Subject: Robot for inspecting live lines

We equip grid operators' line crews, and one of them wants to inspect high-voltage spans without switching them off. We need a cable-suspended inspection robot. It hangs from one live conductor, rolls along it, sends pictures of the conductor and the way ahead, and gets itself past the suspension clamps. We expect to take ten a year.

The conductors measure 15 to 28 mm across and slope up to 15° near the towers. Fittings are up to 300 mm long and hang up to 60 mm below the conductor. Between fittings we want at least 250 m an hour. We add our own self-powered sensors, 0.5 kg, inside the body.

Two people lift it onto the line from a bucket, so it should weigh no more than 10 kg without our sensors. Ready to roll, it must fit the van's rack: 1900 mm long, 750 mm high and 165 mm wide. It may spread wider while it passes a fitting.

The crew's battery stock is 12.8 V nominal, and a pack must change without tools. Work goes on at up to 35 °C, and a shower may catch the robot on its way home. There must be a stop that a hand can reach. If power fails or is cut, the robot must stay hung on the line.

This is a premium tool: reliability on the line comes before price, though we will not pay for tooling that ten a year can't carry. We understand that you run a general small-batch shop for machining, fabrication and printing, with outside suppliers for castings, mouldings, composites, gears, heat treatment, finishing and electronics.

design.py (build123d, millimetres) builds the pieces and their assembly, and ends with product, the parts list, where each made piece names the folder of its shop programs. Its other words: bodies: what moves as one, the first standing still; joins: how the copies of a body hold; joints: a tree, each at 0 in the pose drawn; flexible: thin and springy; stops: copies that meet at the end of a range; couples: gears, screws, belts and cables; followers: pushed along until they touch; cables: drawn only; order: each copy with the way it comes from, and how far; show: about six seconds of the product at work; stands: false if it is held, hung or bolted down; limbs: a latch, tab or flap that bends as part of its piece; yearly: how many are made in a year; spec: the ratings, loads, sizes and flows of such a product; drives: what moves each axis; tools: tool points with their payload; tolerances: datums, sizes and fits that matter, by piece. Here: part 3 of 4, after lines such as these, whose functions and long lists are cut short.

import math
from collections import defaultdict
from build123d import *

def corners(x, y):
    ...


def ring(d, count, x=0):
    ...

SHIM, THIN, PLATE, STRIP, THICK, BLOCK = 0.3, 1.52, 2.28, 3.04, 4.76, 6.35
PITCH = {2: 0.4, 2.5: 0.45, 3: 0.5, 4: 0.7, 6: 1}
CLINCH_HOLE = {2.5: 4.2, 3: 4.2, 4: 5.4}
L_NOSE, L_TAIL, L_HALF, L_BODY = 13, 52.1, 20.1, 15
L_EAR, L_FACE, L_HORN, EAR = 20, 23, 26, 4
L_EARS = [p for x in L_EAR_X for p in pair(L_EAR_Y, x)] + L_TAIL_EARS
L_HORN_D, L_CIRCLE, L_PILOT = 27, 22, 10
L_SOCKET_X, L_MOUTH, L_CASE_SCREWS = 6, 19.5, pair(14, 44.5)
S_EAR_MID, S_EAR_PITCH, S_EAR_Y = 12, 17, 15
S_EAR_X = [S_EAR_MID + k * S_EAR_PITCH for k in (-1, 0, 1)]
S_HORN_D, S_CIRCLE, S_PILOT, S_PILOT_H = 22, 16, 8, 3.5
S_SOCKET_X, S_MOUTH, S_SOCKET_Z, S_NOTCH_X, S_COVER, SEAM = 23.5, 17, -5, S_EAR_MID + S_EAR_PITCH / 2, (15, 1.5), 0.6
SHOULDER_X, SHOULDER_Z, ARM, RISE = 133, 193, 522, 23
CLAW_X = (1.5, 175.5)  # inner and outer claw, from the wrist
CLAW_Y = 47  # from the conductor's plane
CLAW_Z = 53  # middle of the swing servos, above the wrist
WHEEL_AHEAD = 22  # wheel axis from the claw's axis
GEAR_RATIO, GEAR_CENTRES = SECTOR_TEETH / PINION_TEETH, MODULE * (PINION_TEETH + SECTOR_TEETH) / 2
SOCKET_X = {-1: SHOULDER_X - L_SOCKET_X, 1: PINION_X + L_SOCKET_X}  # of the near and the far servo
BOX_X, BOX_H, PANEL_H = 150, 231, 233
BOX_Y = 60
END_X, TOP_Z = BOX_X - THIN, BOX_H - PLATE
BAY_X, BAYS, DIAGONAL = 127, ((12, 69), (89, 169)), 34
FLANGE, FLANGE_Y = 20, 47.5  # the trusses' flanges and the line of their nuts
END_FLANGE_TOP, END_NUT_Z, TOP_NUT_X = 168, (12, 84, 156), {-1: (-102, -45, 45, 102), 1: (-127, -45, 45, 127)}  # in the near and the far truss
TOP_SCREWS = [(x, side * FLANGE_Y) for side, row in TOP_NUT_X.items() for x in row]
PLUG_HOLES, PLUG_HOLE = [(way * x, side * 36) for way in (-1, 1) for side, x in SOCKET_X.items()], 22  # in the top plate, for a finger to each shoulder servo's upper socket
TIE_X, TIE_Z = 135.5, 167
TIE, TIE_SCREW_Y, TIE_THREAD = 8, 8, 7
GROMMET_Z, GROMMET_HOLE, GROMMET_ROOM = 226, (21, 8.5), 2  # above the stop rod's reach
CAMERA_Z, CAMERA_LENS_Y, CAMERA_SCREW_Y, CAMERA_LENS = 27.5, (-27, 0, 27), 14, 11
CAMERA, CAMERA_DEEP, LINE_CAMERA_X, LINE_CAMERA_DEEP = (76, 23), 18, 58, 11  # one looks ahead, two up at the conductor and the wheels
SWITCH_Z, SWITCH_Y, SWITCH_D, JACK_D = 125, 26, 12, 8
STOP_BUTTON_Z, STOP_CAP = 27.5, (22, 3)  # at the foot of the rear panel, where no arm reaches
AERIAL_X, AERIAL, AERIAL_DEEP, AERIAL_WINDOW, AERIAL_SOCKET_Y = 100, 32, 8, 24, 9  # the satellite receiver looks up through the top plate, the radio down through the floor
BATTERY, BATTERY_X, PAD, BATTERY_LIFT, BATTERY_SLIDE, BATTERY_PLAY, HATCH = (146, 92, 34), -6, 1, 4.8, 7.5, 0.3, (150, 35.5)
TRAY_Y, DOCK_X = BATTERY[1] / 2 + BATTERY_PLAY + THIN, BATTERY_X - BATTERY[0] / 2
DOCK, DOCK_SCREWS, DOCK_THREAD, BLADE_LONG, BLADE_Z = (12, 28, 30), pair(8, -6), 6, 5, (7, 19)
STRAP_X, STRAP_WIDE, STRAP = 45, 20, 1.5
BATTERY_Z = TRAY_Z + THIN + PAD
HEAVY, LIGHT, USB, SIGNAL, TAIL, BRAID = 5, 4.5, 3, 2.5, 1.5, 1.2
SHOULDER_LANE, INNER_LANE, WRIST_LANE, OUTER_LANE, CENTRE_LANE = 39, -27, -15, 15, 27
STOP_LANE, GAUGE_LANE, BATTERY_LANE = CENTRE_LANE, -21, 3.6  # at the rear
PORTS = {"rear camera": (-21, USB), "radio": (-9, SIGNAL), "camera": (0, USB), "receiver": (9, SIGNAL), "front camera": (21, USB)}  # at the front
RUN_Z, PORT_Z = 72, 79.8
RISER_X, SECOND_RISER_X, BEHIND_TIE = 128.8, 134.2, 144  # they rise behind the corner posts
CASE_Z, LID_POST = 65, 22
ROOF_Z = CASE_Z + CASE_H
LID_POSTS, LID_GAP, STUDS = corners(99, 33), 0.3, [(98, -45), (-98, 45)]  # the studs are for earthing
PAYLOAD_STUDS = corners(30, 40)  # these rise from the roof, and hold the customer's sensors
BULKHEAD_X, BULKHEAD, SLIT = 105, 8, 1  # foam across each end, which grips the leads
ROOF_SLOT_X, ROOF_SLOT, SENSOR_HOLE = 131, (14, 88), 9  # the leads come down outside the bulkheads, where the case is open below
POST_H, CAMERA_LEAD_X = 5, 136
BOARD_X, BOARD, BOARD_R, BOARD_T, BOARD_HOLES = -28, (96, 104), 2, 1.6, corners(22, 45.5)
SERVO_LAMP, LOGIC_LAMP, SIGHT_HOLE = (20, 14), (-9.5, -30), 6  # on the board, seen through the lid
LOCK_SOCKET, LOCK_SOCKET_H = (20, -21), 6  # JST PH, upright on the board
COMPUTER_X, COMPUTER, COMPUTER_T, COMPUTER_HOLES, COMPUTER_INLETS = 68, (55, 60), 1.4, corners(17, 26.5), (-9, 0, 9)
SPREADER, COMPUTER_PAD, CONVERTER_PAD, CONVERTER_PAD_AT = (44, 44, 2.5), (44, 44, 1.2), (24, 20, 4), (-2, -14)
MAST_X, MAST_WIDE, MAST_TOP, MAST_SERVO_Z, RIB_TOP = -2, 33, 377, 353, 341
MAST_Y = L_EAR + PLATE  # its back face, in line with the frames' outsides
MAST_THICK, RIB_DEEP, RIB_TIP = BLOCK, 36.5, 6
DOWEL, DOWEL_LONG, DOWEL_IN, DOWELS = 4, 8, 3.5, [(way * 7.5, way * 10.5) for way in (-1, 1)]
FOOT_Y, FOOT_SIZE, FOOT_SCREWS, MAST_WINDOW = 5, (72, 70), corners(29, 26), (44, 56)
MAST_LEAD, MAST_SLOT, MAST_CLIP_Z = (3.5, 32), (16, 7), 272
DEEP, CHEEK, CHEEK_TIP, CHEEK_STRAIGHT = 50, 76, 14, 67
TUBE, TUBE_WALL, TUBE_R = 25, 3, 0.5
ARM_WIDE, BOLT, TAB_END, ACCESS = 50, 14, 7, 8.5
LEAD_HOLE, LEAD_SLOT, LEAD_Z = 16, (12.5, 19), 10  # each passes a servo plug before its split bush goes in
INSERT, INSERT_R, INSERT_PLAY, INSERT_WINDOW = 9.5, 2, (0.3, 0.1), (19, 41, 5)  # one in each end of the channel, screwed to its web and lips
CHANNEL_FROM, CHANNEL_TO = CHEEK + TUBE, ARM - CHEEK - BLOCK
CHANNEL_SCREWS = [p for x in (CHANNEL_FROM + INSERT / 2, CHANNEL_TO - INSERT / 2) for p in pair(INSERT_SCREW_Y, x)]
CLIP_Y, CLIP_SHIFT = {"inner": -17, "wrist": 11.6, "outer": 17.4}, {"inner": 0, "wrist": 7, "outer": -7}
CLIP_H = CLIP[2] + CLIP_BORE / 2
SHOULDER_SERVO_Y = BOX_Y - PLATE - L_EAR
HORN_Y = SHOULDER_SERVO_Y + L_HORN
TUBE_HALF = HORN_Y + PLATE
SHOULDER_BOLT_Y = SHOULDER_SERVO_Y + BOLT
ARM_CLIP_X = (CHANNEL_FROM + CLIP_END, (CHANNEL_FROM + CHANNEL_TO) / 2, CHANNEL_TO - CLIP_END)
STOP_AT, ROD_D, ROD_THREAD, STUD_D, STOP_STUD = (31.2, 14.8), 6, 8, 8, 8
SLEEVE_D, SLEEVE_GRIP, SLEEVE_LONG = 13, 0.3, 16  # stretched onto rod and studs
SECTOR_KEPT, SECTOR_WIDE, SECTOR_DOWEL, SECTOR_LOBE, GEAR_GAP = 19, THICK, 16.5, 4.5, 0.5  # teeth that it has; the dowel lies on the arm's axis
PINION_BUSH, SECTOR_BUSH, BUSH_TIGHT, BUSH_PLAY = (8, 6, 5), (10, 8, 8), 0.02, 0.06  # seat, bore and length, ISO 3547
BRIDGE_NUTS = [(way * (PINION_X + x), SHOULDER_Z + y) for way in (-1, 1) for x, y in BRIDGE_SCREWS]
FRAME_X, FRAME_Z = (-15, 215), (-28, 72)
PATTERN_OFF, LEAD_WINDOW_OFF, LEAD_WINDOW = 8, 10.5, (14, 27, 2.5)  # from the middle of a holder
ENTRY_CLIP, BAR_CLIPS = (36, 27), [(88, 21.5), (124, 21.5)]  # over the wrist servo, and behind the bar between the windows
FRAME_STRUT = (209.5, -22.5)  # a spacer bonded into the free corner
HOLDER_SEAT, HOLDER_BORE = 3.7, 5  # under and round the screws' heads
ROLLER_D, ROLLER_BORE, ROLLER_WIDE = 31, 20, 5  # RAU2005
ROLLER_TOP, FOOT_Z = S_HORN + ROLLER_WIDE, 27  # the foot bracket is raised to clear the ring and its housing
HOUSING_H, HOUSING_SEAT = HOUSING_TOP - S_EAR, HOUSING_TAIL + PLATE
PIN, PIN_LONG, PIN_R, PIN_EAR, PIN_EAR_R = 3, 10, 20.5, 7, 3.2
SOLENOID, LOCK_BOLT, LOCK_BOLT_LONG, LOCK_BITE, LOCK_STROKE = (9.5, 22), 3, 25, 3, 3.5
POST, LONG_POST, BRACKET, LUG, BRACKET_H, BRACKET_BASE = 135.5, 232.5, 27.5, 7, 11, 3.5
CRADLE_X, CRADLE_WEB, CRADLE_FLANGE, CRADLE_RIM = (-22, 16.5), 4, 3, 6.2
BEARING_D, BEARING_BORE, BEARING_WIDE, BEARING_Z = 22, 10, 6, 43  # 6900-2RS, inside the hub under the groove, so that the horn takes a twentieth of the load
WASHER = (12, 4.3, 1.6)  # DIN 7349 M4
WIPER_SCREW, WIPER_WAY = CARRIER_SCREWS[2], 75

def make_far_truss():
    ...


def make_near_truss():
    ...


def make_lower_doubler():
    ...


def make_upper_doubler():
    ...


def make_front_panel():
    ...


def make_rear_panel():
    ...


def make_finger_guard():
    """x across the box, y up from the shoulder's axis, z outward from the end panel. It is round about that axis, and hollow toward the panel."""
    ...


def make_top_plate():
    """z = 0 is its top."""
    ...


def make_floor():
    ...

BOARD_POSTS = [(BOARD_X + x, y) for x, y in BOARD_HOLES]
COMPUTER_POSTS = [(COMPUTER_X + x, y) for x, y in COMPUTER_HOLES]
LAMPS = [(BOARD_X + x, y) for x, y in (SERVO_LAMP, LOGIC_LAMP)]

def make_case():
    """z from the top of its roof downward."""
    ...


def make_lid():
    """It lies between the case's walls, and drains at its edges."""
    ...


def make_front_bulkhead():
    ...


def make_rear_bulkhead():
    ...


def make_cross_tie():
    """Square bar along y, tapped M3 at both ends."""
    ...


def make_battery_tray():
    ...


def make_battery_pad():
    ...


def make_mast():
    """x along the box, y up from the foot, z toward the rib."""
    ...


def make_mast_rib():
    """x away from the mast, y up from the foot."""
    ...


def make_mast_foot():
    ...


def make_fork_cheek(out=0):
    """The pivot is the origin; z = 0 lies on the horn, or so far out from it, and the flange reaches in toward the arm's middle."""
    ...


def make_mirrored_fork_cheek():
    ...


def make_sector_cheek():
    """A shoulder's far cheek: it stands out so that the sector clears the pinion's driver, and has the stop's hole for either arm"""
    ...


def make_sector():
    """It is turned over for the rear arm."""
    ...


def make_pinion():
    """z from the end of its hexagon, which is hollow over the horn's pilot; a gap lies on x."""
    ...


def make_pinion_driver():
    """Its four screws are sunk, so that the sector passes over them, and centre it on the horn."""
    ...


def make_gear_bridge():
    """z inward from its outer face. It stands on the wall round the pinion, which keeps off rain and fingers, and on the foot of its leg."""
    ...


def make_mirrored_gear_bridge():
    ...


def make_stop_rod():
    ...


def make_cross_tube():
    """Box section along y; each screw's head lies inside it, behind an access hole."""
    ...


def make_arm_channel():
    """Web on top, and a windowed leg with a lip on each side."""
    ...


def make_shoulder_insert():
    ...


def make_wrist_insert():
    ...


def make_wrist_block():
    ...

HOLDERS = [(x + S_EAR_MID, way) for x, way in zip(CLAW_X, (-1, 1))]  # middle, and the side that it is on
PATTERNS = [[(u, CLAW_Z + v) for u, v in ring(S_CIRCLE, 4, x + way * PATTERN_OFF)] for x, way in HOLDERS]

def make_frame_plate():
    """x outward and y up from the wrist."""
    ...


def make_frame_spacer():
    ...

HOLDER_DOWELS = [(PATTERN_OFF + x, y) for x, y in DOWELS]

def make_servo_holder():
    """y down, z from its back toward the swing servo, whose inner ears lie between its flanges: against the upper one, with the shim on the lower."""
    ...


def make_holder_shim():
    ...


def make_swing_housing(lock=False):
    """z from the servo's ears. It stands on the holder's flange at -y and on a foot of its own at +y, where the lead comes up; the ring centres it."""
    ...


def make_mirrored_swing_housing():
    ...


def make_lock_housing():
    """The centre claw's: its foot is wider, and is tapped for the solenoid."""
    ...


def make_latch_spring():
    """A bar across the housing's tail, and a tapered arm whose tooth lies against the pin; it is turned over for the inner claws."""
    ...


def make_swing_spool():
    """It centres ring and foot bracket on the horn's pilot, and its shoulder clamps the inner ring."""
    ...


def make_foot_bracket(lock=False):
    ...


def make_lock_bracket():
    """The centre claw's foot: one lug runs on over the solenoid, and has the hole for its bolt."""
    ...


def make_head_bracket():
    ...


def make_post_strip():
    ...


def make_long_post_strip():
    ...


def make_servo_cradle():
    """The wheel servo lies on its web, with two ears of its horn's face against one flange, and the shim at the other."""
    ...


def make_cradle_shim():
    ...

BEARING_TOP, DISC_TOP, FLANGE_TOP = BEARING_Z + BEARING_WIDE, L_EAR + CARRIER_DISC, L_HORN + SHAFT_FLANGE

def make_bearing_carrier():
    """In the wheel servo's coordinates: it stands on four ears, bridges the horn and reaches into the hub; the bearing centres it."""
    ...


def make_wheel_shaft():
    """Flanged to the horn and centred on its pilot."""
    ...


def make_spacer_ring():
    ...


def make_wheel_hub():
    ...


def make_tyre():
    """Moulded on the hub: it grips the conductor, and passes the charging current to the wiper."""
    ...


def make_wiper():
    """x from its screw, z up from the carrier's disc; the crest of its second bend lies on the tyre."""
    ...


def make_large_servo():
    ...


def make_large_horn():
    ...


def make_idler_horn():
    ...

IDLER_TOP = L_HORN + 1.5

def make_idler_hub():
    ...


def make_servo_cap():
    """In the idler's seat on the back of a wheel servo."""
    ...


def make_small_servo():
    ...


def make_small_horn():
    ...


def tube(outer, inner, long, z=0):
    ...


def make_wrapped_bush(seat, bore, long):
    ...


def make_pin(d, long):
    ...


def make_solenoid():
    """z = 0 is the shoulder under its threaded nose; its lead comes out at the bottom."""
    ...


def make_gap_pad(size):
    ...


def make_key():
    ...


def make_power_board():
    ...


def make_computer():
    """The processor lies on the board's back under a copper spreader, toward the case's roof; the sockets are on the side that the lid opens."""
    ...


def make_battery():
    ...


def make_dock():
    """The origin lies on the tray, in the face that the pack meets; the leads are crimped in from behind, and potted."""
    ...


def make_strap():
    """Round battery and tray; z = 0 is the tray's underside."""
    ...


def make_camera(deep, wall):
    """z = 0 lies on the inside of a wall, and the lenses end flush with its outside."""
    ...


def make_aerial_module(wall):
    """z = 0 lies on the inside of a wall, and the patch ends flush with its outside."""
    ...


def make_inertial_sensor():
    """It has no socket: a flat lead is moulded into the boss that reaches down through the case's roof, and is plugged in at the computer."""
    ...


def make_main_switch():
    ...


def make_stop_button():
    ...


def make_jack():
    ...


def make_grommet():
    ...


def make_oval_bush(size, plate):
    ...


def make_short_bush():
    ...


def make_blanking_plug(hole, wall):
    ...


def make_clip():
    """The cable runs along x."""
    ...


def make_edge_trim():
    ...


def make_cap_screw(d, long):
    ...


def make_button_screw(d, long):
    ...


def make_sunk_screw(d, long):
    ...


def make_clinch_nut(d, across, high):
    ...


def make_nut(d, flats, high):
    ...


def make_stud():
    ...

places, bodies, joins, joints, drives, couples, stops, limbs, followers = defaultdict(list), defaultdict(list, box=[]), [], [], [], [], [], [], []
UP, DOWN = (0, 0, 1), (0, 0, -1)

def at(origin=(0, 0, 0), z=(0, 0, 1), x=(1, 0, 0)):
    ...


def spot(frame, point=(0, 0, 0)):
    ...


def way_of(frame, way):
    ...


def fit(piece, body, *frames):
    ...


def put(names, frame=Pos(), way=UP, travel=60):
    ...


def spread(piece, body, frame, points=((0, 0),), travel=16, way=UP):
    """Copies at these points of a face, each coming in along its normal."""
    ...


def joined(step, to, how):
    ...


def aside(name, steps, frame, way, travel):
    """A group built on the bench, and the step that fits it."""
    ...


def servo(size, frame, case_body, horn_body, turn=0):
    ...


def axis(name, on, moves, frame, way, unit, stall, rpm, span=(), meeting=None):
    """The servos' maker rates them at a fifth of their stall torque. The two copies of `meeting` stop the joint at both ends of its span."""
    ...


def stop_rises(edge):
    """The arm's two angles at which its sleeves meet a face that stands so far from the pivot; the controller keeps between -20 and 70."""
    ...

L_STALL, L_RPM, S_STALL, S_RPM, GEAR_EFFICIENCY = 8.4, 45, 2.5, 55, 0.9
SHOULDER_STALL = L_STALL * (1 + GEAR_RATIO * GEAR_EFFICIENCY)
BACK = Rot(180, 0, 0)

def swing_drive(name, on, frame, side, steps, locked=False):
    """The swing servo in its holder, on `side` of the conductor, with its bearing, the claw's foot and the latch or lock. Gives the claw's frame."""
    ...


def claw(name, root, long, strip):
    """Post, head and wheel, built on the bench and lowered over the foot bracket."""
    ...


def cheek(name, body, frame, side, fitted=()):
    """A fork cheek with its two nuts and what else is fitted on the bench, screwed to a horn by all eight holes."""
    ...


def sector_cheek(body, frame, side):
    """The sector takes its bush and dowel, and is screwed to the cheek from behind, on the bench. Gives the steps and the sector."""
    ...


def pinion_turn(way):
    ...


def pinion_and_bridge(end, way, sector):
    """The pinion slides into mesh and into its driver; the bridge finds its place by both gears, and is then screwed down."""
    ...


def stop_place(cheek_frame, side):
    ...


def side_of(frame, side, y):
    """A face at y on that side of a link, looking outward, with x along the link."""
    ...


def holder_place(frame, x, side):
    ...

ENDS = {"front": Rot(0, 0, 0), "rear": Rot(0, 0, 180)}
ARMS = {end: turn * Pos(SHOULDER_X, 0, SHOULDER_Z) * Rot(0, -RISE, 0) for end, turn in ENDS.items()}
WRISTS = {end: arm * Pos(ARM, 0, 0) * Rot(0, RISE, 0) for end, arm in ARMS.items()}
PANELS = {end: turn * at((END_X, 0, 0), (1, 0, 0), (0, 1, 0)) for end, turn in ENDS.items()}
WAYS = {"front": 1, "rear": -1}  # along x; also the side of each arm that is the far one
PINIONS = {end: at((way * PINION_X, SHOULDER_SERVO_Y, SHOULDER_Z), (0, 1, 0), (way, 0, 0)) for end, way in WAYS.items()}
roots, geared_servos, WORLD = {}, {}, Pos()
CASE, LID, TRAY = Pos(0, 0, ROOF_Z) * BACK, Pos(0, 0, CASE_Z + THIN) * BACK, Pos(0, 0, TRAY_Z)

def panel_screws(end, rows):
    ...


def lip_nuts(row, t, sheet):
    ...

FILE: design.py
def build_box():
    order = [spread("Battery tray", "box", TRAY), spread("Cross tie", "box", Pos(0, 0, TIE_Z), [(-TIE_X, 0), (TIE_X, 0)], way=DOWN),
             spread("Button M3x8", "box", TRAY * Pos(0, 0, THIN), corners(TIE_X, TIE_SCREW_Y)), joined(spread("Battery pad", "box", TRAY * Pos(BATTERY_X, 0, THIN)), "Battery tray-1", "glue"),
             spread("Battery dock", "box", TRAY * Pos(DOCK_X, 0, THIN)), spread("Button M3x6", "box", TRAY * Pos(DOCK_X, 0) * BACK, DOCK_SCREWS)]

    for name, side in (("Near truss", -1), ("Far truss", 1)):
        inward = at((0, side * BOX_Y, 0), (0, -side, 0), (side, 0, 0))
        steps = [spread(name, "box", inward)]
        nuts = [spread("Clinch nut M3", "box", at((0, side * FLANGE_Y, TOP_Z - PLATE), DOWN), [(x, 0) for x in TOP_NUT_X[side]], 6)]
        nuts += [spread("Clinch nut M3", "box", at((way * (END_X - PLATE), side * FLANGE_Y, 0), (-way, 0, 0), UP), [(z, 0) for z in END_NUT_Z], 6) for way in (-1, 1)]
        if side > 0:
            nuts.append(spread("Clinch nut M3", "box", inward * Pos(0, 0, PLATE), BRIDGE_NUTS, 6))
        steps += [joined(step, name + "-1", "press") for step in nuts]
        for piece, bay in zip(("Lower doubler", "Upper doubler"), BAYS):
            behind = at((0, side * (BOX_Y - PLATE - STRIP / 2) + STRIP / 2, sum(bay) / 2), (0, -1, 0))
            steps.append(joined(spread(piece, "box", behind, way=(0, 0, side)), name + "-1", "glue"))
        for end, way in WAYS.items():
            if side > 0:  # button heads, which the sector's screws pass over
                frame, body = PINIONS[end], end + " pinion"
                geared_servos[end], horn_face = servo("Large", frame, "box", body, pinion_turn(way)), frame * Pos(0, 0, L_HORN) * Rot(0, 0, pinion_turn(way))
                steps += [put(geared_servos[end], frame, DOWN, 40), spread("Button M2.5x6", "box", frame * Pos(0, 0, L_EAR + PLATE), L_EARS),
                          spread("Pinion driver", body, horn_face), spread("Sunk M2.5x5", body, horn_face * Pos(0, 0, PLATE), ring(L_CIRCLE, 4))]
            else:
                frame = at((way * SHOULDER_X, -SHOULDER_SERVO_Y, SHOULDER_Z), (0, -1, 0), (-way, 0, 0))
                steps += [put(servo("Large", frame, "box", end + " arm", way * RISE), frame, DOWN, 40), spread("Screw M2.5x6", "box", frame * Pos(0, 0, L_EAR + PLATE), L_EARS)]
        order += aside(name.lower(), steps, inward, DOWN, 70)
        order.append(spread("Button M3x8", "box", inward * BACK, [(x, -TIE_Z) for x in (-TIE_X, TIE_X)]))

    rear, front = PANELS["rear"], PANELS["front"]
    outside, inside = lambda y, z: rear * Pos(y, z, THIN), lambda y, z: rear * Pos(y, z, 0) * BACK
    steps = [spread("Rear panel", "box", rear), joined(spread("Finger guard", "box", rear * Pos(0, SHOULDER_Z, THIN)), "Rear panel-1", "glue"), spread("Main switch", "box", outside(-SWITCH_Y, SWITCH_Z), travel=22), spread("Charging socket", "box", outside(SWITCH_Y, SWITCH_Z), travel=22),
             spread("Nut M12", "box", inside(-SWITCH_Y, SWITCH_Z), travel=20), spread("Nut M8", "box", inside(SWITCH_Y, SWITCH_Z), travel=20)]
    order += aside("rear end", steps, rear, UP, 30) + [panel_screws("rear", ["truss"])]

    pressed = lambda piece, points, travel: joined(spread(piece, "box", CASE, points, travel, DOWN), "Case-1", "press")
    steps = [spread("Case", "box", CASE), *lip_nuts("case", THIN, "Case-1"), pressed("Standoff M3x22", LID_POSTS, 26), pressed("Standoff M3x5", BOARD_POSTS, 10),
             pressed("Standoff M2.5x5", COMPUTER_POSTS, 10), pressed("Stud M3x8", STUDS, 12), spread("Nut M3", "box", CASE * Pos(0, 0, THIN), STUDS, 24),
             joined(spread("Stud M3x8", "box", Pos(0, 0, ROOF_Z - THIN), PAYLOAD_STUDS, 12, DOWN), "Case-1", "press"), spread("Nut M3", "box", Pos(0, 0, ROOF_Z), PAYLOAD_STUDS, 24),
             joined(spread("Edge trim", "box", CASE, [(-ROOF_SLOT_X, 0), (ROOF_SLOT_X, 0)], way=DOWN), "Case-1", "snap"),
             joined(spread("Inertial sensor", "box", Pos(0, 0, ROOF_Z)), "Case-1", "glue"),  # its lead is laid along the roof before the power board covers it
             joined(spread("Converter pad", "box", CASE * Pos(BOARD_X, 0, THIN), [CONVERTER_PAD_AT], 30), "Case-1", "glue"),
             joined(spread("Computer pad", "box", CASE * Pos(COMPUTER_X, 0, THIN), travel=30), "Case-1", "glue"),
             spread("Power board", "box", CASE * Pos(BOARD_X, 0, POST_H), travel=30), spread("Button M3x6", "box", CASE * Pos(0, 0, POST_H + BOARD_T), BOARD_POSTS, 24),
             spread("Computer", "box", CASE * Pos(COMPUTER_X, 0, POST_H), travel=30), spread("Button M2.5x6", "box", CASE * Pos(0, 0, POST_H + COMPUTER_T), COMPUTER_POSTS, 24)]
    for end, turn in ENDS.items():
        foam = fit(end.title() + " bulkhead", "box", turn * at((BULKHEAD_X, 0, CASE_Z + THIN), (1, 0, 0), (0, 1, 0)))
        steps.append(joined(put(foam, way=DOWN, travel=30), "Case-1", "glue"))
    order += aside("electronics", steps, WORLD, DOWN, 100) + [panel_screws("rear", ["case"])]
    order += [spread("Stop button", "box", outside(0, STOP_BUTTON_Z), travel=22), spread("Nut M12", "box", inside(0, STOP_BUTTON_Z), travel=20)]

    lens_screws = [(-CAMERA_SCREW_Y, 0), (CAMERA_SCREW_Y, 0)]
    steps = [spread("Front panel", "box", front), joined(spread("Finger guard", "box", front * Pos(0, SHOULDER_Z, THIN)), "Front panel-1", "glue"), spread("Camera", "box", front * Pos(0, CAMERA_Z), way=DOWN), spread("Button M3x6", "box", front * Pos(0, CAMERA_Z, THIN), lens_screws)]
    order += aside("front end", steps, front, UP, 30) + [panel_screws("front", ["truss", "case"])]

    # The mast is TIG welded from three plates, and its foot is drawn up under the top plate
    mast = at((MAST_X, MAST_Y, TOP_Z), (0, -1, 0))
    weldment = [spread("Mast foot", "box", Pos(MAST_X, FOOT_Y, TOP_Z - THICK)), put(fit("Mast", "box", mast)),
                put(fit("Mast rib", "box", at((MAST_X + STRIP / 2, MAST_Y - MAST_THICK, TOP_Z), (-1, 0, 0), (0, -1, 0))), way=(0, -1, 0))]
    joins.extend([["Mast-1", "Mast foot-1", "weld"], ["Mast rib-1", "Mast-1", "weld"], ["Mast rib-1", "Mast foot-1", "weld"]])
    top = Pos(0, 0, BOX_H)
    middle = Pos(MAST_X - PATTERN_OFF, 0, MAST_SERVO_Z)
    holder = holder_place(middle, 0, 1)
    weldment.append(joined(spread("Dowel", "box", holder * Pos(0, 0, -DOWEL_IN), HOLDER_DOWELS), "Mast-1", "press"))
    steps = [spread("Top plate", "box", top), *lip_nuts("top", PLATE, "Top plate-1"), *aside("mast", weldment, WORLD, DOWN, 160),
             spread("Button M4x8", "box", top * Pos(MAST_X, FOOT_Y), FOOT_SCREWS), joined(spread("Satellite receiver", "box", Pos(AERIAL_X, 0, TOP_Z), way=DOWN), "Top plate-1", "glue")]
    for x in (LINE_CAMERA_X, -LINE_CAMERA_X):
        upward = at((x, 0, TOP_Z), UP, (0, 1, 0))
        steps += [spread("Line camera", "box", upward, way=DOWN), spread("Button M3x6", "box", upward * Pos(0, 0, PLATE), lens_screws)]
    steps += [joined(spread("Mast bush", "box", Pos(*MAST_LEAD, TOP_Z), travel=16), "Mast foot-1", "snap"),
              joined(spread("Cable clip", "box", at((MAST_LEAD[0], MAST_Y, MAST_CLIP_Z), (0, 1, 0), UP)), "Mast-1", "glue")]
    order += aside("top", steps, WORLD, UP, 30)
    order += [spread("Button M3x8", "box", top, TOP_SCREWS), panel_screws("front", ["top"]), panel_screws("rear", ["top"])]

    order += [spread("Servo holder", "box", holder, travel=30), spread("Screw M2.5x10", "box", holder * Pos(0, 0, HOLDER_SEAT), ring(S_CIRCLE, 4, PATTERN_OFF), 24)]
    roots["centre"] = swing_drive("centre", "box", middle * Pos(-S_EAR_MID, CLAW_Y), 1, order, locked=True)
    return order + claw("centre", roots["centre"], LONG_POST, "Long post strip")


def close_box():
    """The leads are plugged in now: the shoulder servos' upper sockets through the top plate, the other sockets from below and through the bays. Plugs, lid, floor and battery follow."""
    order = [joined(spread("Grommet", "box", panel, [(0, GROMMET_Z)]), end.title() + " panel-1", "snap") for end, panel in PANELS.items()]
    order.append(joined(spread("Access plug", "box", Pos(0, 0, TOP_Z), PLUG_HOLES), "Top plate-1", "snap"))
    order += aside("lid", [spread("Lid", "box", LID), joined(spread("Lamp window", "box", LID, LAMPS), "Lid-1", "snap")], LID, UP, 80)
    order.append(spread("Button M3x6", "box", LID * Pos(0, 0, THIN), LID_POSTS))
    radio = joined(spread("Radio", "box", Pos(AERIAL_X, 0, THIN) * BACK, way=DOWN), "Floor-1", "glue")
    order += aside("floor", [spread("Floor", "box", WORLD), *lip_nuts("floor", THIN, "Floor-1"), radio], WORLD, DOWN, 30) + [panel_screws(end, ["floor"]) for end in ENDS]
    order.append({"put": fit("Battery", "box", Pos(BATTERY_X, 0, BATTERY_Z)), "path": [[0, 0, BATTERY_LIFT], [BATTERY_SLIDE, 0, 0], [0, 2 * BOX_Y, 0]]})
    straps = {"put": fit("Battery strap", "box", *[TRAY * Pos(BATTERY_X + x, 0) for x in (-STRAP_X, STRAP_X)]), "in_place": "wound"}
    return order + [joined(joined(straps, "Battery-1", "tie"), "Battery tray-1", "tie")]  # drawn tight and shut by their own hooks, not knotted


def across(end, x, way):
    """A face across the arm, at x from the shoulder."""
    return ARMS[end] * at((x, 0, 0), (way, 0, 0), (0, 1, 0))


def build_traction_unit(end):
    wrist, body, arm = WRISTS[end], end + " frame", end + " arm"
    near, far = side_of(wrist, -1, L_EAR), side_of(wrist, -1, -L_EAR - PLATE)
    motor = side_of(wrist, -1, 0)
    rear_face, flip = motor * BACK, lambda points: [(x, -y) for x, y in points]
    unit = servo("Large", motor, body, arm, RISE)
    holders = [holder_place(wrist * Pos(0, 0, CLAW_Z), x, side) for x, side in HOLDERS]
    holder = lambda k: spread("Servo holder", body, holders[k], travel=30)
    long_screws = lambda k: spread("Screw M2.5x12", body, holders[k] * Pos(0, 0, HOLDER_SEAT), ring(S_CIRCLE, 4, PATTERN_OFF), 26)
    first, strut = spread("Frame plate", body, near), spread("Frame spacer", body, near * BACK, flip([FRAME_STRUT]), 50)
    steps = [first, joined(strut, first["put"][0], "glue"), joined(spread("Cable clip", body, near * BACK, flip([ENTRY_CLIP])), first["put"][0], "glue"),
             put(unit, motor, DOWN, 40), spread("Screw M2.5x6", body, near * Pos(0, 0, PLATE), L_EARS),
             spread("Frame spacer", body, near * BACK, flip(sum(PATTERNS, [])), 50), spread("Button M2.5x8", body, near * Pos(0, 0, PLATE), PATTERNS[1]), holder(0), long_screws(0)]
    plate = spread("Frame plate", body, far)
    joined(strut, plate["put"][0], "glue")
    clips = joined(spread("Cable clip", body, far * Pos(0, 0, PLATE), [ENTRY_CLIP, *BAR_CLIPS]), plate["put"][0], "glue")
    steps += [*aside(body + " far plate", [plate, clips], far, DOWN, 60), spread("Screw M2.5x6", body, far * BACK, L_EARS),
              spread("Button M2.5x8", body, far * BACK, flip(PATTERNS[0])), holder(1), long_screws(1),
              put(fit("Idler hub", body, rear_face) + fit("Idler horn", arm, rear_face * Rot(0, 0, -RISE)), rear_face, UP, 16), spread("Button M3x10", body, rear_face * Pos(0, 0, IDLER_TOP))]
    for name, x, (_, side) in zip(("inner", "outer"), CLAW_X, HOLDERS):
        roots[f"{end} {name}"] = swing_drive(f"{end} {name}", body, wrist * Pos(x, side * CLAW_Y, CLAW_Z), side, steps)
        steps += claw(f"{end} {name}", roots[f"{end} {name}"], POST, "Post strip")
    for side in (1, -1):
        horn_face = side_of(ARMS[end] * Pos(ARM, 0, 0) * Rot(0, 180, 0), side, L_HORN)
        stop = stop_place(horn_face, side)
        stud = spread("Stop stud", arm, stop * BACK)
        sleeve = joined(spread("Stop sleeve", arm, stop * BACK), stud["put"][0], "press")
        steps += cheek(f"{end} wrist cheek {side + 2}", arm, horn_face, side, [stud, spread("Button M3x8", arm, stop * Pos(0, 0, PLATE)), sleeve])
    axis(end + " wrist", arm, body, wrist, (0, -1, 0), unit, L_STALL, L_RPM, [RISE - rise for rise in stop_rises(-FRAME_X[0])], sleeve["put"] + first["put"])
    block_face = across(end, CHANNEL_TO, 1)
    packer = spread("Wrist block", arm, block_face)
    steps += aside(arm + " block", [packer, joined(spread("Wrist bush", arm, block_face * Pos(0, LEAD_Z, BLOCK)), packer["put"][0], "snap")], block_face, DOWN, 16)
    return steps + [spread("Wrist insert", arm, across(end, CHANNEL_TO, -1)), spread("Screw M4x20", arm, across(end, CHANNEL_TO - INSERT, -1), corners(BOLT, BOLT), 30)]


def build_arm(end):
    arm, body, far = ARMS[end], end + " arm", WAYS[end]
    horn_face, far_face = side_of(arm, -far, HORN_Y), side_of(arm, far, HORN_Y + GEAR_GAP)
    order = cheek(end + " shoulder cheek", body, horn_face, -far)
    rod = spread("Stop rod", body, stop_place(horn_face, -far) * BACK)
    sleeves = [joined(spread("Long stop sleeve", body, stop_place(side_of(arm, side, BOX_Y - SLEEVE_LONG), side), travel=30), rod["put"][0], "press") for side in (-1, 1)]
    order += aside(body + " stop", [rod, *sleeves], arm, DOWN, 40) + [spread("Button M3x8", body, stop_place(horn_face, -far) * Pos(0, 0, PLATE))]
    steps, sector = sector_cheek(body, far_face, far)
    order += [*steps, spread("Button M3x8", body, stop_place(far_face, far) * Pos(0, 0, PLATE)), *pinion_and_bridge(end, far, sector)]
    axis(end + " shoulder", "box", body, arm, (0, -1, 0), geared_servos[end], SHOULDER_STALL, L_RPM / GEAR_RATIO,
         [rise - RISE for rise in stop_rises(BOX_X - SHOULDER_X)], [sleeves[0]["put"][0], end.title() + " panel-1"])

    channel_screws = lambda points: [spread("Button M3x6", body, arm * turn * Pos(0, 0, DEEP / 2), points) for turn in (WORLD, BACK)]
    cross = spread("Cross tube", body, arm * Pos(CHEEK + TUBE / 2, 0, 0))
    steps = [cross]
    for x, way in ((CHEEK + TUBE_WALL, 1), (CHANNEL_FROM - TUBE_WALL, -1)):
        bush = fit("Short bush", body, across(end, x, way) * Pos(0, way * LEAD_Z))
        steps.append(joined({"put": bush, "path": [way_of(arm, (8 * way, 0, 0)), [v * (TUBE_HALF + 10) for v in way_of(arm, (0, 1, 0))]]}, cross["put"][0], "snap"))
    steps += [spread("Shoulder insert", body, across(end, CHANNEL_FROM, 1)), spread("Button M4x12", body, across(end, CHANNEL_FROM - TUBE_WALL, -1), corners(BOLT, BOLT), 38)]
    channel = [spread("Arm channel", body, arm)]
    for lead, y in CLIP_Y.items():
        clips = fit("Cable clip", body, *[arm * Pos(x + CLIP_SHIFT[lead], y, DEEP / 2 - THIN) * BACK for x in ARM_CLIP_X])
        channel.append(joined({"put": clips, "path": [way_of(arm, move) for move in ((0, 0, -10), (0, -y, 0), (0, 0, -DEEP))]}, channel[0]["put"][0], "glue"))
    steps += aside(body + " channel", channel, arm, (1, 0, 0), 20) + channel_screws(CHANNEL_SCREWS[:2])
    order += aside(body + " beam", steps, arm, (1, 0, 0), 30) + [spread("Button M4x8", body, across(end, CHEEK + TUBE_WALL, 1), corners(SHOULDER_BOLT_Y, BOLT), 34)]
    return order + aside(end + " traction unit", build_traction_unit(end), arm, (1, 0, 0), 30) + channel_screws(CHANNEL_SCREWS[2:])


order = build_box() + build_arm("front") + build_arm("rear") + close_box()

# ---------------------------------------------------------------- wiring
# Rails: battery 12.8 V (10 to 14.6; the servos take 10 to 14.8), 70 A behind its protection board and fuse, straight to the power board.
#   The main switch wakes it, the charging socket goes to its charge port, and its gauge tells the computer charge, voltage and current by SMBus:
#   under 30% no crossing is begun, and the robot rolls home. All five leads end in the dock, whose blades the pack finds by itself.
#   On the board the computer's rail, 5 V 5 A, branches off ahead of the stop transistors. It feeds the computer (3 A) over two pairs of pins, and through it
#   cameras, radio, receiver and inertial sensor (1.3 A).
#   The stop button's loop holds the brake relay, and the transistors conduct only while that is drawn.
#   Behind them the servo rail has a fuse for each of eleven leads, 45.7 A in all when every servo pulls its most.
# Each servo holds its motor's driver and its encoder, and hangs on a screened four-core ETFE lead (supply, ground, RS-485 A and B); its sockets bear 3 A each.
#   Four shoulder and two wrist servos: a lead each, 5.2 A, cores of 0.6 mm2, fuse 5 A, forked into both sockets.
#   Five claws: a lead each to the swing servo (1.4 A) and on to the wheel servo (set to 1.5 A, twice what makes the tyre slip), cores of 0.38 mm2, fuse 3 A.
#   The centre claw's lead has two more cores for the lock's solenoid (0.25 A, behind the same fuse), which the computer draws through a transistor on the board.
#   The servos have no holding brakes. When the button is pressed or the battery cuts out, the relay drops and shorts the servo rail, so that each motor brakes through
#   its driver's diodes: a lifted arm comes down at about 15 degrees a second onto its stop, and on the steepest span the wheels creep at 15 mm a second.
#   The claws stay locked or latched, except that with the centre claw off, the sinking box can turn the end claws past their latches.
#   On the line a stop by radio halts the wheels while the rest holds.
#   The shoulders work at up to a third of their stall torque while a claw is off the line, for some 15 s: no crossing is begun while one of their servos reports over 45 C.
# Bonding: tyre, wiper, the leads' screens, and an earth stud at each end of the case. Braids tie each swing housing and each arm to the screens, so that
#   no bearing carries the charging current; the board's ground meets the case at its four screws.
# The computer talks to the power board's RS-485 driver, to the inertial sensor by I2C, and by USB to the three cameras, satellite receiver and radio.
# Each lead ends in a keyed plug and each braid in a ring tag; the servo leads' last lengths are flat tails without a sheath. Plugs and tags are left out
PLUG_Z, PLUG_LONG, PLUG_OUT = ROOF_Z - POST_H - BOARD_T - 4, 12, 5  # tails turn so far in front of a servo's socket
LANE, LOOP_NEAR, LOOP_FAR = 5.2, 16.5, 59.5  # an arm's three leads lie side by side, and each has a loop at both ends of the channel
TOP_RUN, UNDER_AERIAL, OUT_Y = 215.3, 219.1, S_MOUTH + 4.5
BESIDE_SERVO, OVER_SERVO = 13.9, 16.3  # a shoulder servo's upper tail rises in the gap between the pair, which passes its plug


def cable(d, *legs, finish="black rubber"):
    """Each leg is a body, a frame and the corners of the way there, which are rounded to a little over three diameters; between legs the cable hangs free."""
    through, radius = [], 3.15 * d
    for body, frame, points in legs:
        points = [Vector(p) for p in points]
        ways = [(b - a).normalized() for a, b in zip(points, points[1:])]
        marks = [(points[0], ways[0])]
        for corner, before, after in zip(points[1:], ways, ways[1:]):
            if before == after:
                continue
            half = math.radians(before.get_angle(after)) / 2
            middle = corner + (after - before).normalized() * radius * (1 / math.cos(half) - 1)
            crown = [(middle, (before + after).normalized())] if before.get_angle(after) > 46 else []
            marks += [(corner - before * radius * math.tan(half), before), *crown, (corner + after * radius * math.tan(half), after)]
        through += [[body, spot(frame, p), way_of(frame, way)] for p, way in [*marks, (points[-1], ways[-1])]]
    return {"d": d, "finish": finish, "through": through}


def braid(body, frame, points):
    return cable(BRAID, (body, frame, points), finish="copper")


def board_edge(end):
    return BOARD[0] / 2 + (BOARD_X if end == "front" else -BOARD_X)


def from_board(end, lane, x=RISER_X):
    """From a plug of the power board through the bulkhead, as far as the corner under the roof's slot."""
    plug = board_edge(end) + PLUG_LONG
    return [(board_edge(end), lane, PLUG_Z), (plug, lane, PLUG_Z), (plug + 14, lane, RUN_Z), (x, lane, RUN_Z)]


def riser(end, lane, y):
    return [*from_board(end, lane), (RISER_X, lane, 95), (RISER_X, y, 140)]


def unit_lead(end, name, d, lane, side, last):
    """At each end of the arm it lies in a loop, which pays out 26 through the bush as the joint turns. In the bushes the three leads lie as a trefoil."""
    y, (bush_y, z) = side * LANE, (2.9 * side, LEAD_Z - 1.5) if side else (0, LEAD_Z + 3)
    low, clipped, spread_out = z - 6.4 * d, DEEP / 2 - THIN - CLIP_H, [(12, bush_y, z), (26, y, z)] if side else []
    loop = lambda x, way: [(x + way * u, v, w) for u, v, w in (*spread_out, (LOOP_FAR, y, z), (LOOP_FAR, y, low), (LOOP_NEAR, CLIP_Y[name], low), (LOOP_NEAR, CLIP_Y[name], clipped))]
    return cable(d, ("box", ENDS[end], [*riser(end, lane, y), (RISER_X, y, GROMMET_Z), (BOX_X + 2, y, GROMMET_Z)]),
                 (end + " arm", ARMS[end], [(CHEEK - 2, bush_y, z), *loop(CHANNEL_FROM, 1), *loop(CHANNEL_TO, -1)[::-1], (ARM - CHEEK + 2, bush_y, z)]),
                 (end + " frame", WRISTS[end], last))


def shoulder_leads(end, side):
    in_box = lambda d, points: cable(d, ("box", ENDS[end], points))
    fork, x, y, top = (RISER_X, side * SHOULDER_LANE, 150), SOCKET_X[side * WAYS[end]], side * SHOULDER_SERVO_Y, SHOULDER_Z + L_MOUTH + PLUG_OUT
    beside, over = (RISER_X, side * BESIDE_SERVO), (RISER_X, side * OVER_SERVO)
    behind_band = [(u, fork[1], BAYS[1][1] + TAIL / 2) for u in (RISER_X, x)] if side == WAYS[end] else []
    return [in_box(HEAVY, [*from_board(end, side * SHOULDER_LANE), fork]), in_box(TAIL, [fork, *behind_band, (x, fork[1], SHOULDER_Z - L_MOUTH + 2)]),
            in_box(TAIL, [fork, (*beside, 166), (*beside, top - 10.5), (*over, top - 6.5), (*over, top), (x, y, top), (x, y, top - PLUG_OUT - 2)])]


def feed_tail(body, frame, end_of_lead):
    """From below into a swing servo's outer socket, whose plug the lead to the wheel servo shares."""
    x, y, z = end_of_lead
    return cable(TAIL, (body, frame, [(x, y, z), (x, y, z + 8), (x, y - PLUG_OUT - 1.5, z + 8)]))


def end_leads(end):
    frame, wrist, (inner, outer) = end + " frame", WRISTS[end], CLAW_X
    in_frame = lambda points: cable(TAIL, (frame, wrist, points))
    z, wall, high = CLAW_Z + S_SOCKET_Z, L_EAR - CLIP_H, ENTRY_CLIP[1]
    entry = lambda side: [(-20, side * 10, high), (8, side * 10, high), (26, side * wall, high)]
    fork, nose, (_, bar) = (-22, 0, 15), -L_NOSE - 3.5, BAR_CLIPS[0]
    inner_end, outer_end = (40, -wall, 56), (outer + S_SOCKET_X + 2, CLAW_Y + OUT_Y, z - 8)
    return [*shoulder_leads(end, -1), *shoulder_leads(end, 1),
            unit_lead(end, "wrist", HEAVY, WRIST_LANE, 0, [(fork[0] - 2, *fork[1:]), fork]),
            *[in_frame([fork, (nose, 0, fork[2]), (nose, 0, way * (L_MOUTH + PLUG_OUT)), (L_SOCKET_X, 0, way * (L_MOUTH + PLUG_OUT)), (L_SOCKET_X, 0, way * (L_MOUTH - 2))]) for way in (-1, 1)],
            unit_lead(end, "inner", LIGHT, INNER_LANE, -1, [*entry(-1), (60, -wall, high), (60, *inner_end[1:]), inner_end]),
            in_frame([inner_end, (35, *inner_end[1:]), (inner + S_SOCKET_X, -wall, z), (inner + S_SOCKET_X, S_MOUTH - CLAW_Y - 2, z)]),
            unit_lead(end, "outer", LIGHT, OUTER_LANE, 1, [*entry(1), (50, wall, high), (66, wall, bar), (136, wall, bar), (160, 3, bar), (outer_end[0], 3, bar), (*outer_end[:2], bar), outer_end]),
            feed_tail(frame, wrist, outer_end),
            braid(end + " arm", ARMS[end], [(CHANNEL_TO - 34, 20, 18), (CHANNEL_TO - 26, 21.8, BOLT), (CHANNEL_TO - INSERT - 1, 21.8, BOLT), (CHANNEL_TO - INSERT - 1, BOLT + 3.5, BOLT)]),
            braid("box", ENDS[end], [(BULKHEAD_X - 1.5, 41, RUN_Z + 3.1), (BULKHEAD_X - 1.5, STUDS[0][1], RUN_Z + 3.1), (STUDS[0][0] + 3, STUDS[0][1], ROOF_Z - THIN - 3)])]


def claw_leads(name):
    """From the swing servo's outer socket up through the post, out by the slot of its tail-side strip and round the wheel servo to its upper socket.
    It lies a quarter turn round the post one way when the claw is shut, and the other way when it is open."""
    side, long, root = -1 if "inner" in name else 1, LONG_POST if name == "centre" else POST, roots[name]
    on, claw = "box" if name == "centre" else name.split()[0] + " frame", name + " claw"
    below = lambda points: [(side * x, y, z - FOOT_Z) for x, y, z in points]
    x, axle, behind = S_SOCKET_X - 2.5, long + CRADLE_WEB + L_HALF, WHEEL_AHEAD - L_TAIL
    top, socket, tag = axle + L_MOUTH + PLUG_OUT, WHEEL_AHEAD - L_SOCKET_X, (WHEEL_AHEAD - WIPER_SCREW[0], -DISC_TOP - 1.5)
    inside = [(0, 0, 86), (0, 0, long - 50)] if long > POST else [(0, 0, long - 50)]
    return [cable(TAIL, (on, root, below([(x, S_MOUTH - 2, S_SOCKET_Z), (x, OUT_Y, S_SOCKET_Z), (x, OUT_Y, 1)]))),
            cable(LIGHT, (on, root, below([(x, OUT_Y, 1), (x, OUT_Y, 3), (S_NOTCH_X, 19, 13), (S_NOTCH_X, 19, 26)])),
                  (claw, root, [(side * 22, -24, 46), (side * 8, -25, 60), *inside, (behind, 0, long - 14), (behind, 0, top), (tag[0], 0, top)])),
            cable(TAIL, (claw, root, [(tag[0], 0, top), (socket, 0, top), (socket, 0, top - PLUG_OUT - 2)])),
            braid(claw, root, [(tag[0], 0, top), (*tag, top), (*tag, axle - WIPER_SCREW[1] + 2.3)]),
            braid(on, root, below([(22, 18, 25), (S_EAR_X[2] - 2, S_EAR_Y + 1, HOUSING_SEAT + 1)]))]

def box_leads():
    front, rear = (lambda d, points, end=end, **more: cable(d, ("box", ENDS[end], points), **more) for end in ENDS)
    dock, ports, inlets, (mast_x, mast_y) = DOCK[0] - DOCK_X, COMPUTER_X + COMPUTER[0] / 2 - 2, COMPUTER_X - COMPUTER[0] / 2 + 2, MAST_LEAD
    to_dock = lambda y, pin_y, z=184: [(RISER_X, y, 156), (RISER_X, y, z), (dock + 26, y, z), (dock + 6, pin_y, z), (dock, pin_y, z)]
    aerial_z, aerial, camera, clipped = TOP_Z - AERIAL_DEEP / 2, AERIAL_X + AERIAL / 2 - 2, CAMERA[1] / 2, MAST_Y + CLIP_H
    radio_z, (radio_y, _), solenoid = THIN + AERIAL_DEEP / 2, PORTS["radio"], spot(places["Lock solenoid"][0], (0, 0, -SOLENOID[1]))
    lock_x, lock_y, lock_z = spot(CASE, (BOARD_X + LOCK_SOCKET[0], LOCK_SOCKET[1], POST_H + BOARD_T + LOCK_SOCKET_H))
    fork_x, under_plugs = board_edge("front") + PLUG_LONG + 14, 68.5
    centre_end = (mast_x, CLAW_Y + OUT_Y, MAST_SERVO_Z + S_SOCKET_Z - 8)

    def to_top(port, y, z, *last):
        lane, d = PORTS[port]
        return front(d, [(ports, lane, PORT_Z), (SECOND_RISER_X, lane, PORT_Z), (SECOND_RISER_X, lane, 95), (SECOND_RISER_X, y, 130), (BEHIND_TIE, y, 155), (BEHIND_TIE, y, z),
                         *[(u, y, w) for u, w in last]])

    return [
        *[rear(HEAVY, [*from_board("rear", way * BATTERY_LANE, SECOND_RISER_X), (SECOND_RISER_X, way * BATTERY_LANE, 132), (BEHIND_TIE, way * 10.3, 157), (BEHIND_TIE, way * 10.3, 198), (dock, way * 10.3, 198)],
               finish=finish) for way, finish in ((1, "red rubber"), (-1, "black rubber"))],
        rear(SIGNAL, [(135.5, -SWITCH_Y, SWITCH_Z + 4), (135.5, -SWITCH_Y, 140), *to_dock(-11.7, -9)]),
        rear(USB, [(138.5, SWITCH_Y, SWITCH_Z + 3.3), (138.5, SWITCH_Y, 138), *to_dock(10.3, 9)]),
        rear(SIGNAL, [(-inlets, -9, PORT_Z), (-34, -9, PORT_Z), (-26, -9, 69), (60, GAUGE_LANE, 69), (90, GAUGE_LANE, 69), (100, GAUGE_LANE, RUN_Z), (SECOND_RISER_X, GAUGE_LANE, RUN_Z),
                      (SECOND_RISER_X, GAUGE_LANE, 100), (SECOND_RISER_X, -11, 138), *to_dock(-8.9, 0)]),
        rear(SIGNAL, [*from_board("rear", STOP_LANE, 135.5), (135.5, STOP_LANE, STOP_BUTTON_Z), (135.5, 4, STOP_BUTTON_Z)]),
        front(LIGHT, [*riser("front", CENTRE_LANE, 10.8), (RISER_X, 10.8, TOP_RUN), (70, 10.8, TOP_RUN), (30, mast_y, TOP_RUN), (mast_x, mast_y, TOP_RUN), (mast_x, mast_y, 236),
                      (mast_x, clipped, 258), (mast_x, clipped, 286), (*centre_end[:2], 327), centre_end]),
        feed_tail("box", WORLD, centre_end),
        front(TAIL, [(lock_x, lock_y, lock_z), (lock_x, lock_y, under_plugs), (fork_x - 10, CENTRE_LANE, under_plugs), (fork_x, CENTRE_LANE, RUN_Z - LIGHT / 2)]),
        front(TAIL, [(mast_x - LIGHT / 2, centre_end[1], solenoid[2] - 8), (*solenoid[:2], solenoid[2] - 8), solenoid]),
        front(USB, [(board_edge("front"), 0, PLUG_Z), (32, 0, PLUG_Z), (38, 0, PORT_Z), (inlets, 0, PORT_Z)]),
        front(0.5, [(0, 0, ROOF_Z - THIN), (0, 0, 85.3), (28, -9, 85.3), (34, -9, PORT_Z), (inlets, -9, PORT_Z)]),
        front(USB, [(ports, 0, PORT_Z), (CAMERA_LEAD_X, 0, PORT_Z), (CAMERA_LEAD_X, 0, CAMERA_Z + camera)]),
        to_top("front camera", 12.4, UNDER_AERIAL, (LINE_CAMERA_X + camera, UNDER_AERIAL)),
        to_top("receiver", AERIAL_SOCKET_Y, aerial_z, (aerial, aerial_z)),
        to_top("rear camera", -12.4, TOP_RUN, (-20, TOP_RUN), (-36, UNDER_AERIAL), (camera - LINE_CAMERA_X, UNDER_AERIAL)),
        front(SIGNAL, [(ports, radio_y, PORT_Z), (RISER_X, radio_y, PORT_Z), (RISER_X, radio_y, radio_z), (aerial, radio_y, radio_z)]),
    ]


cables = box_leads() + end_leads("front") + end_leads("rear") + [lead for name in roots for lead in claw_leads(name)]

if __name__ == "__main__":
    def copies(name, piece):
        return [place * piece for place in places[name]]

    assembly = Compound(children=[
        *copies("Near truss", make_near_truss()),  # Near truss
        *copies("Far truss", make_far_truss()),  # Far truss
        *copies("Lower doubler", make_lower_doubler()),  # Lower doubler
        *copies("Upper doubler", make_upper_doubler()),  # Upper doubler
        *copies("Front panel", make_front_panel()),  # Front panel
        *copies("Rear panel", make_rear_panel()),  # Rear panel
        *copies("Finger guard", make_finger_guard()),  # Finger guard
        *copies("Top plate", make_top_plate()),  # Top plate
        *copies("Floor", make_floor()),  # Floor
        *copies("Case", make_case()),  # Case
        *copies("Lid", make_lid()),  # Lid
        *copies("Front bulkhead", make_front_bulkhead()),  # Front bulkhead
        *copies("Rear bulkhead", make_rear_bulkhead()),  # Rear bulkhead
        *copies("Cross tie", make_cross_tie()),  # Cross tie
        *copies("Battery tray", make_battery_tray()),  # Battery tray
        *copies("Battery pad", make_battery_pad()),  # Battery pad
        *copies("Mast", make_mast()),  # Mast
        *copies("Mast rib", make_mast_rib()),  # Mast rib
        *copies("Mast foot", make_mast_foot()),  # Mast foot
        *copies("Fork cheek", make_fork_cheek()),  # Fork cheek
        *copies("Mirrored fork cheek", make_mirrored_fork_cheek()),  # Mirrored fork cheek
        *copies("Sector cheek", make_sector_cheek()),  # Sector cheek
        *copies("Sector", make_sector()),  # Sector
        *copies("Pinion", make_pinion()),  # Pinion
        *copies("Pinion driver", make_pinion_driver()),  # Pinion driver
        *copies("Gear bridge", make_gear_bridge()),  # Gear bridge
        *copies("Mirrored gear bridge", make_mirrored_gear_bridge()),  # Mirrored gear bridge
        *copies("Stop rod", make_stop_rod()),  # Stop rod
        *copies("Cross tube", make_cross_tube()),  # Cross tube
        *copies("Arm channel", make_arm_channel()),  # Arm channel
        *copies("Shoulder insert", make_shoulder_insert()),  # Shoulder insert
        *copies("Wrist insert", make_wrist_insert()),  # Wrist insert
        *copies("Wrist block", make_wrist_block()),  # Wrist block
        *copies("Frame plate", make_frame_plate()),  # Frame plate
        *copies("Frame spacer", make_frame_spacer()),  # Frame spacer
        *copies("Servo holder", make_servo_holder()),  # Servo holder
        *copies("Holder shim", make_holder_shim()),  # Holder shim
        *copies("Swing housing", make_swing_housing()),  # Swing housing
        *copies("Mirrored swing housing", make_mirrored_swing_housing()),  # Mirrored swing housing
        *copies("Lock housing", make_lock_housing()),  # Lock housing
        *copies("Latch spring", make_latch_spring()),  # Latch spring
        *copies("Swing spool", make_swing_spool()),  # Swing spool
        *copies("Foot bracket", make_foot_bracket()),  # Foot bracket
        *copies("Lock bracket", make_lock_bracket()),  # Lock bracket
        *copies("Head bracket", make_head_bracket()),  # Head bracket
        *copies("Post strip", make_post_strip()),  # Post strip
        *copies("Long post strip", make_long_post_strip()),  # Long post strip
        *copies("Servo cradle", make_servo_cradle()),  # Servo cradle
        *copies("Cradle shim", make_cradle_shim()),  # Cradle shim
        *copies("Bearing carrier", make_bearing_carrier()),  # Bearing carrier
        *copies("Wheel shaft", make_wheel_shaft()),  # Wheel shaft
        *copies("Spacer ring", make_spacer_ring()),  # Spacer ring
        *copies("Wheel hub", make_wheel_hub()),  # Wheel hub
        *copies("Tyre", make_tyre()),  # Tyre
        *copies("Wiper", make_wiper()),  # Wiper
        *copies("Power board", make_power_board()),  # Power board
        *copies("Large servo", make_large_servo()),  # Large servo
        *copies("Large horn", make_large_horn()),  # Large horn
        *copies("Servo cap", make_servo_cap()),  # Servo cap
        *copies("Small servo", make_small_servo()),  # Small servo
        *copies("Small horn", make_small_horn()),  # Small horn
        *copies("Idler hub", make_idler_hub()),  # Idler hub
        *copies("Idler horn", make_idler_horn()),  # Idler horn
        *copies("Bearing outer ring", tube(BEARING_D, 14, BEARING_WIDE)),  # Bearing outer ring
        *copies("Bearing inner ring", tube(13.8, BEARING_BORE, BEARING_WIDE)),  # Bearing inner ring
        *copies("Roller outer ring", tube(ROLLER_D, 24.2, ROLLER_WIDE)),  # Roller outer ring
        *copies("Roller inner ring", tube(24, ROLLER_BORE, ROLLER_WIDE)),  # Roller inner ring
        *copies("Pinion bush", make_wrapped_bush(*PINION_BUSH)),  # Pinion bush
        *copies("Sector bush", make_wrapped_bush(*SECTOR_BUSH)),  # Sector bush
        *copies("Lock solenoid", make_solenoid()),  # Lock solenoid
        *copies("Lock bolt", make_pin(LOCK_BOLT, LOCK_BOLT_LONG)),  # Lock bolt
        *copies("Stop pin", make_pin(PIN, PIN_LONG)),  # Stop pin
        *copies("Dowel", make_pin(DOWEL, DOWEL_LONG)),  # Dowel
        *copies("Stop stud", tube(STUD_D, 3, STOP_STUD)),  # Stop stud
        *copies("Stop sleeve", tube(SLEEVE_D, STUD_D - SLEEVE_GRIP, STOP_STUD)),  # Stop sleeve
        *copies("Long stop sleeve", tube(SLEEVE_D, ROD_D - SLEEVE_GRIP, SLEEVE_LONG)),  # Long stop sleeve
        *copies("Key", make_key()),  # Key
        *copies("Wheel washer", tube(*WASHER)),  # Wheel washer
        *copies("Wheel screw", make_button_screw(4, 8)),  # Wheel screw
        *copies("Battery", make_battery()),  # Battery
        *copies("Battery dock", make_dock()),  # Battery dock
        *copies("Battery strap", make_strap()),  # Battery strap
        *copies("Computer", make_computer()),  # Computer
        *copies("Computer pad", make_gap_pad(COMPUTER_PAD)),  # Computer pad
        *copies("Converter pad", make_gap_pad(CONVERTER_PAD)),  # Converter pad
        *copies("Camera", make_camera(CAMERA_DEEP, THIN)),  # Camera
        *copies("Line camera", make_camera(LINE_CAMERA_DEEP, PLATE)),  # Line camera
        *copies("Inertial sensor", make_inertial_sensor()),  # Inertial sensor
        *copies("Satellite receiver", make_aerial_module(PLATE)),  # Satellite receiver
        *copies("Radio", make_aerial_module(THIN)),  # Radio
        *copies("Main switch", make_main_switch()),  # Main switch
        *copies("Stop button", make_stop_button()),  # Stop button
        *copies("Charging socket", make_jack()),  # Charging socket
        *copies("Grommet", make_grommet()),  # Grommet
        *copies("Short bush", make_short_bush()),  # Short bush
        *copies("Wrist bush", make_oval_bush(LEAD_SLOT, BLOCK)),  # Wrist bush
        *copies("Mast bush", make_oval_bush(MAST_SLOT, THICK)),  # Mast bush
        *copies("Lamp window", make_blanking_plug(SIGHT_HOLE, THIN)),  # Lamp window
        *copies("Access plug", make_blanking_plug(PLUG_HOLE, PLATE)),  # Access plug
        *copies("Cable clip", make_clip()),  # Cable clip
        *copies("Edge trim", make_edge_trim()),  # Edge trim
        *copies("Screw M2x12", make_cap_screw(2, 12)),  # Screw M2x12
        *copies("Screw M2.5x5", make_cap_screw(2.5, 5)),  # Screw M2.5x5
        *copies("Screw M2.5x6", make_cap_screw(2.5, 6)),  # Screw M2.5x6
        *copies("Screw M2.5x10", make_cap_screw(2.5, 10)),  # Screw M2.5x10
        *copies("Screw M2.5x12", make_cap_screw(2.5, 12)),  # Screw M2.5x12
        *copies("Screw M3x16", make_cap_screw(3, 16)),  # Screw M3x16
        *copies("Screw M4x20", make_cap_screw(4, 20)),  # Screw M4x20
        *copies("Button M2.5x5", make_button_screw(2.5, 5)),  # Button M2.5x5
        *copies("Button M2.5x6", make_button_screw(2.5, 6)),  # Button M2.5x6
        *copies("Button M2.5x8", make_button_screw(2.5, 8)),  # Button M2.5x8
        *copies("Button M2.5x12", make_button_screw(2.5, 12)),  # Button M2.5x12
        *copies("Button M3x6", make_button_screw(3, 6)),  # Button M3x6
        *copies("Button M3x8", make_button_screw(3, 8)),  # Button M3x8
        *copies("Button M3x10", make_button_screw(3, 10)),  # Button M3x10
        *copies("Button M4x8", make_button_screw(4, 8)),  # Button M4x8
        *copies("Button M4x12", make_button_screw(4, 12)),  # Button M4x12
        *copies("Sunk M2.5x5", make_sunk_screw(2.5, 5)),  # Sunk M2.5x5
        *copies("Sunk M3x10", make_sunk_screw(3, 10)),  # Sunk M3x10
        *copies("Clinch nut M3", make_clinch_nut(3, 6.3, 1.5)),  # Clinch nut M3
        *copies("Clinch nut M4", make_clinch_nut(4, 7.9, 2)),  # Clinch nut M4
        *copies("Standoff M3x22", tube(CLINCH_HOLE[3], 3, LID_POST)),  # Standoff M3x22
        *copies("Standoff M3x5", tube(CLINCH_HOLE[3], 3, POST_H)),  # Standoff M3x5
        *copies("Standoff M2.5x5", tube(CLINCH_HOLE[2.5], 2.5, POST_H)),  # Standoff M2.5x5
        *copies("Stud M3x8", make_stud()),  # Stud M3x8
        *copies("Nut M3", make_nut(3, 5.5, 2.4)),  # Nut M3
        *copies("Nut M8", make_nut(JACK_D, 13, 4)),  # Nut M8
        *copies("Nut M12", make_nut(SWITCH_D, 18, 6)),  # Nut M12
    ])

SHEET, BAR = "aluminium 5052-H32", "aluminium 6061-T6"
NATURAL, SLATE, BLACK = "#aab5bf anodised", "#5a5f64 anodised", "#26282b anodised"
# Sheets that are too large to tumble are deburred by hand before they are anodised
MADE = {
    (SHEET, NATURAL): ["Near truss", "Far truss", "Top plate", "Floor", "Lid", "Battery tray", "Mast", "Mast rib", "Mast foot", "Fork cheek", "Mirrored fork cheek", "Sector cheek", "Arm channel"],
    (SHEET, SLATE): ["Front panel", "Rear panel", "Case"],
    (BAR, NATURAL): ["Lower doubler", "Upper doubler", "Cross tie", "Frame spacer", "Spacer ring", "Shoulder insert", "Wrist insert"],
    (BAR, SLATE): ["Wrist block", "Frame plate", "Post strip", "Long post strip", "Bearing carrier", "Gear bridge", "Mirrored gear bridge"],
    (BAR, BLACK): ["Servo holder", "Servo cradle", "Swing housing", "Mirrored swing housing", "Lock housing", "Swing spool"],
    (BAR, "#6fbfb2 anodised"): ["Foot bracket", "Lock bracket"],
    (BAR, "#b452bc anodised"): ["Head bracket"],
    (BAR, "#d5dfea anodised"): ["Wheel hub"],
    ("aluminium 6063-T6", NATURAL): ["Cross tube"],
    ("aluminium 7075-T6", NATURAL): ["Stop rod"],
    ("stainless steel 303", "stainless steel"): ["Wheel shaft"],
    ("stainless steel 304", "stainless steel"): ["Holder shim", "Cradle shim", "Pinion driver"],
    ("stainless steel 420", "stainless steel"): ["Sector", "Pinion"],
    ("stainless spring steel 301", "blackened steel"): ["Latch spring"],
    ("phosphor bronze", "bronze"): ["Wiper"],
    ("TPU", "#666666 plastic"): ["Tyre"],  # a carbon-filled, conductive grade, injection-moulded over the hub
    ("ASA", "black plastic"): ["Finger guard"],
    ("rubber EPDM", "black rubber"): ["Battery pad"],
    ("foam", "black rubber"): ["Front bulkhead", "Rear bulkhead"],
    ("FR4", "green plastic"): ["Power board"],
}
LARGE = "Dynamixel MX-106R smart servo 12 V 5.2 A, 225:1 gearing, 8.4 N m, absolute encoder, RS-485"
SMALL = "Dynamixel MX-28R smart servo 12 V 1.4 A, 193:1 gearing, 2.5 N m, absolute encoder, RS-485"
ROLLER = "crossed roller bearing RAU2005, 20 x 31 x 5, greased, static moment 17 N m"
LOCK = "tubular locking solenoid 12 V 3 W, M6 nose, 3 mm bolt held out by its spring, stroke 3.5, IP65"
IDLER = "Robotis HN05-I101 idler set with ball bearing"
STANDARDS = {"Screw": "ISO4762", "Button": "ISO7380", "Sunk": "ISO10642", "Clinch nut": "CLINCH", "Standoff": "STANDOFF", "Stud": "STUD"}


def threads(points, d, z0, z1):
    return [{"male": False, "d": d, "pitch": PITCH[d], "from": [x, y, z0], "to": [x, y, z1]} for x, y in points]


CAMERA_THREADS = threads([(-CAMERA_SCREW_Y, 0), (CAMERA_SCREW_Y, 0)], 3, 0, -6)


def unit(name, finish, material, grams, **more):
    return {"bought": name, "finish": finish, "material": material, "grams": grams, **more}
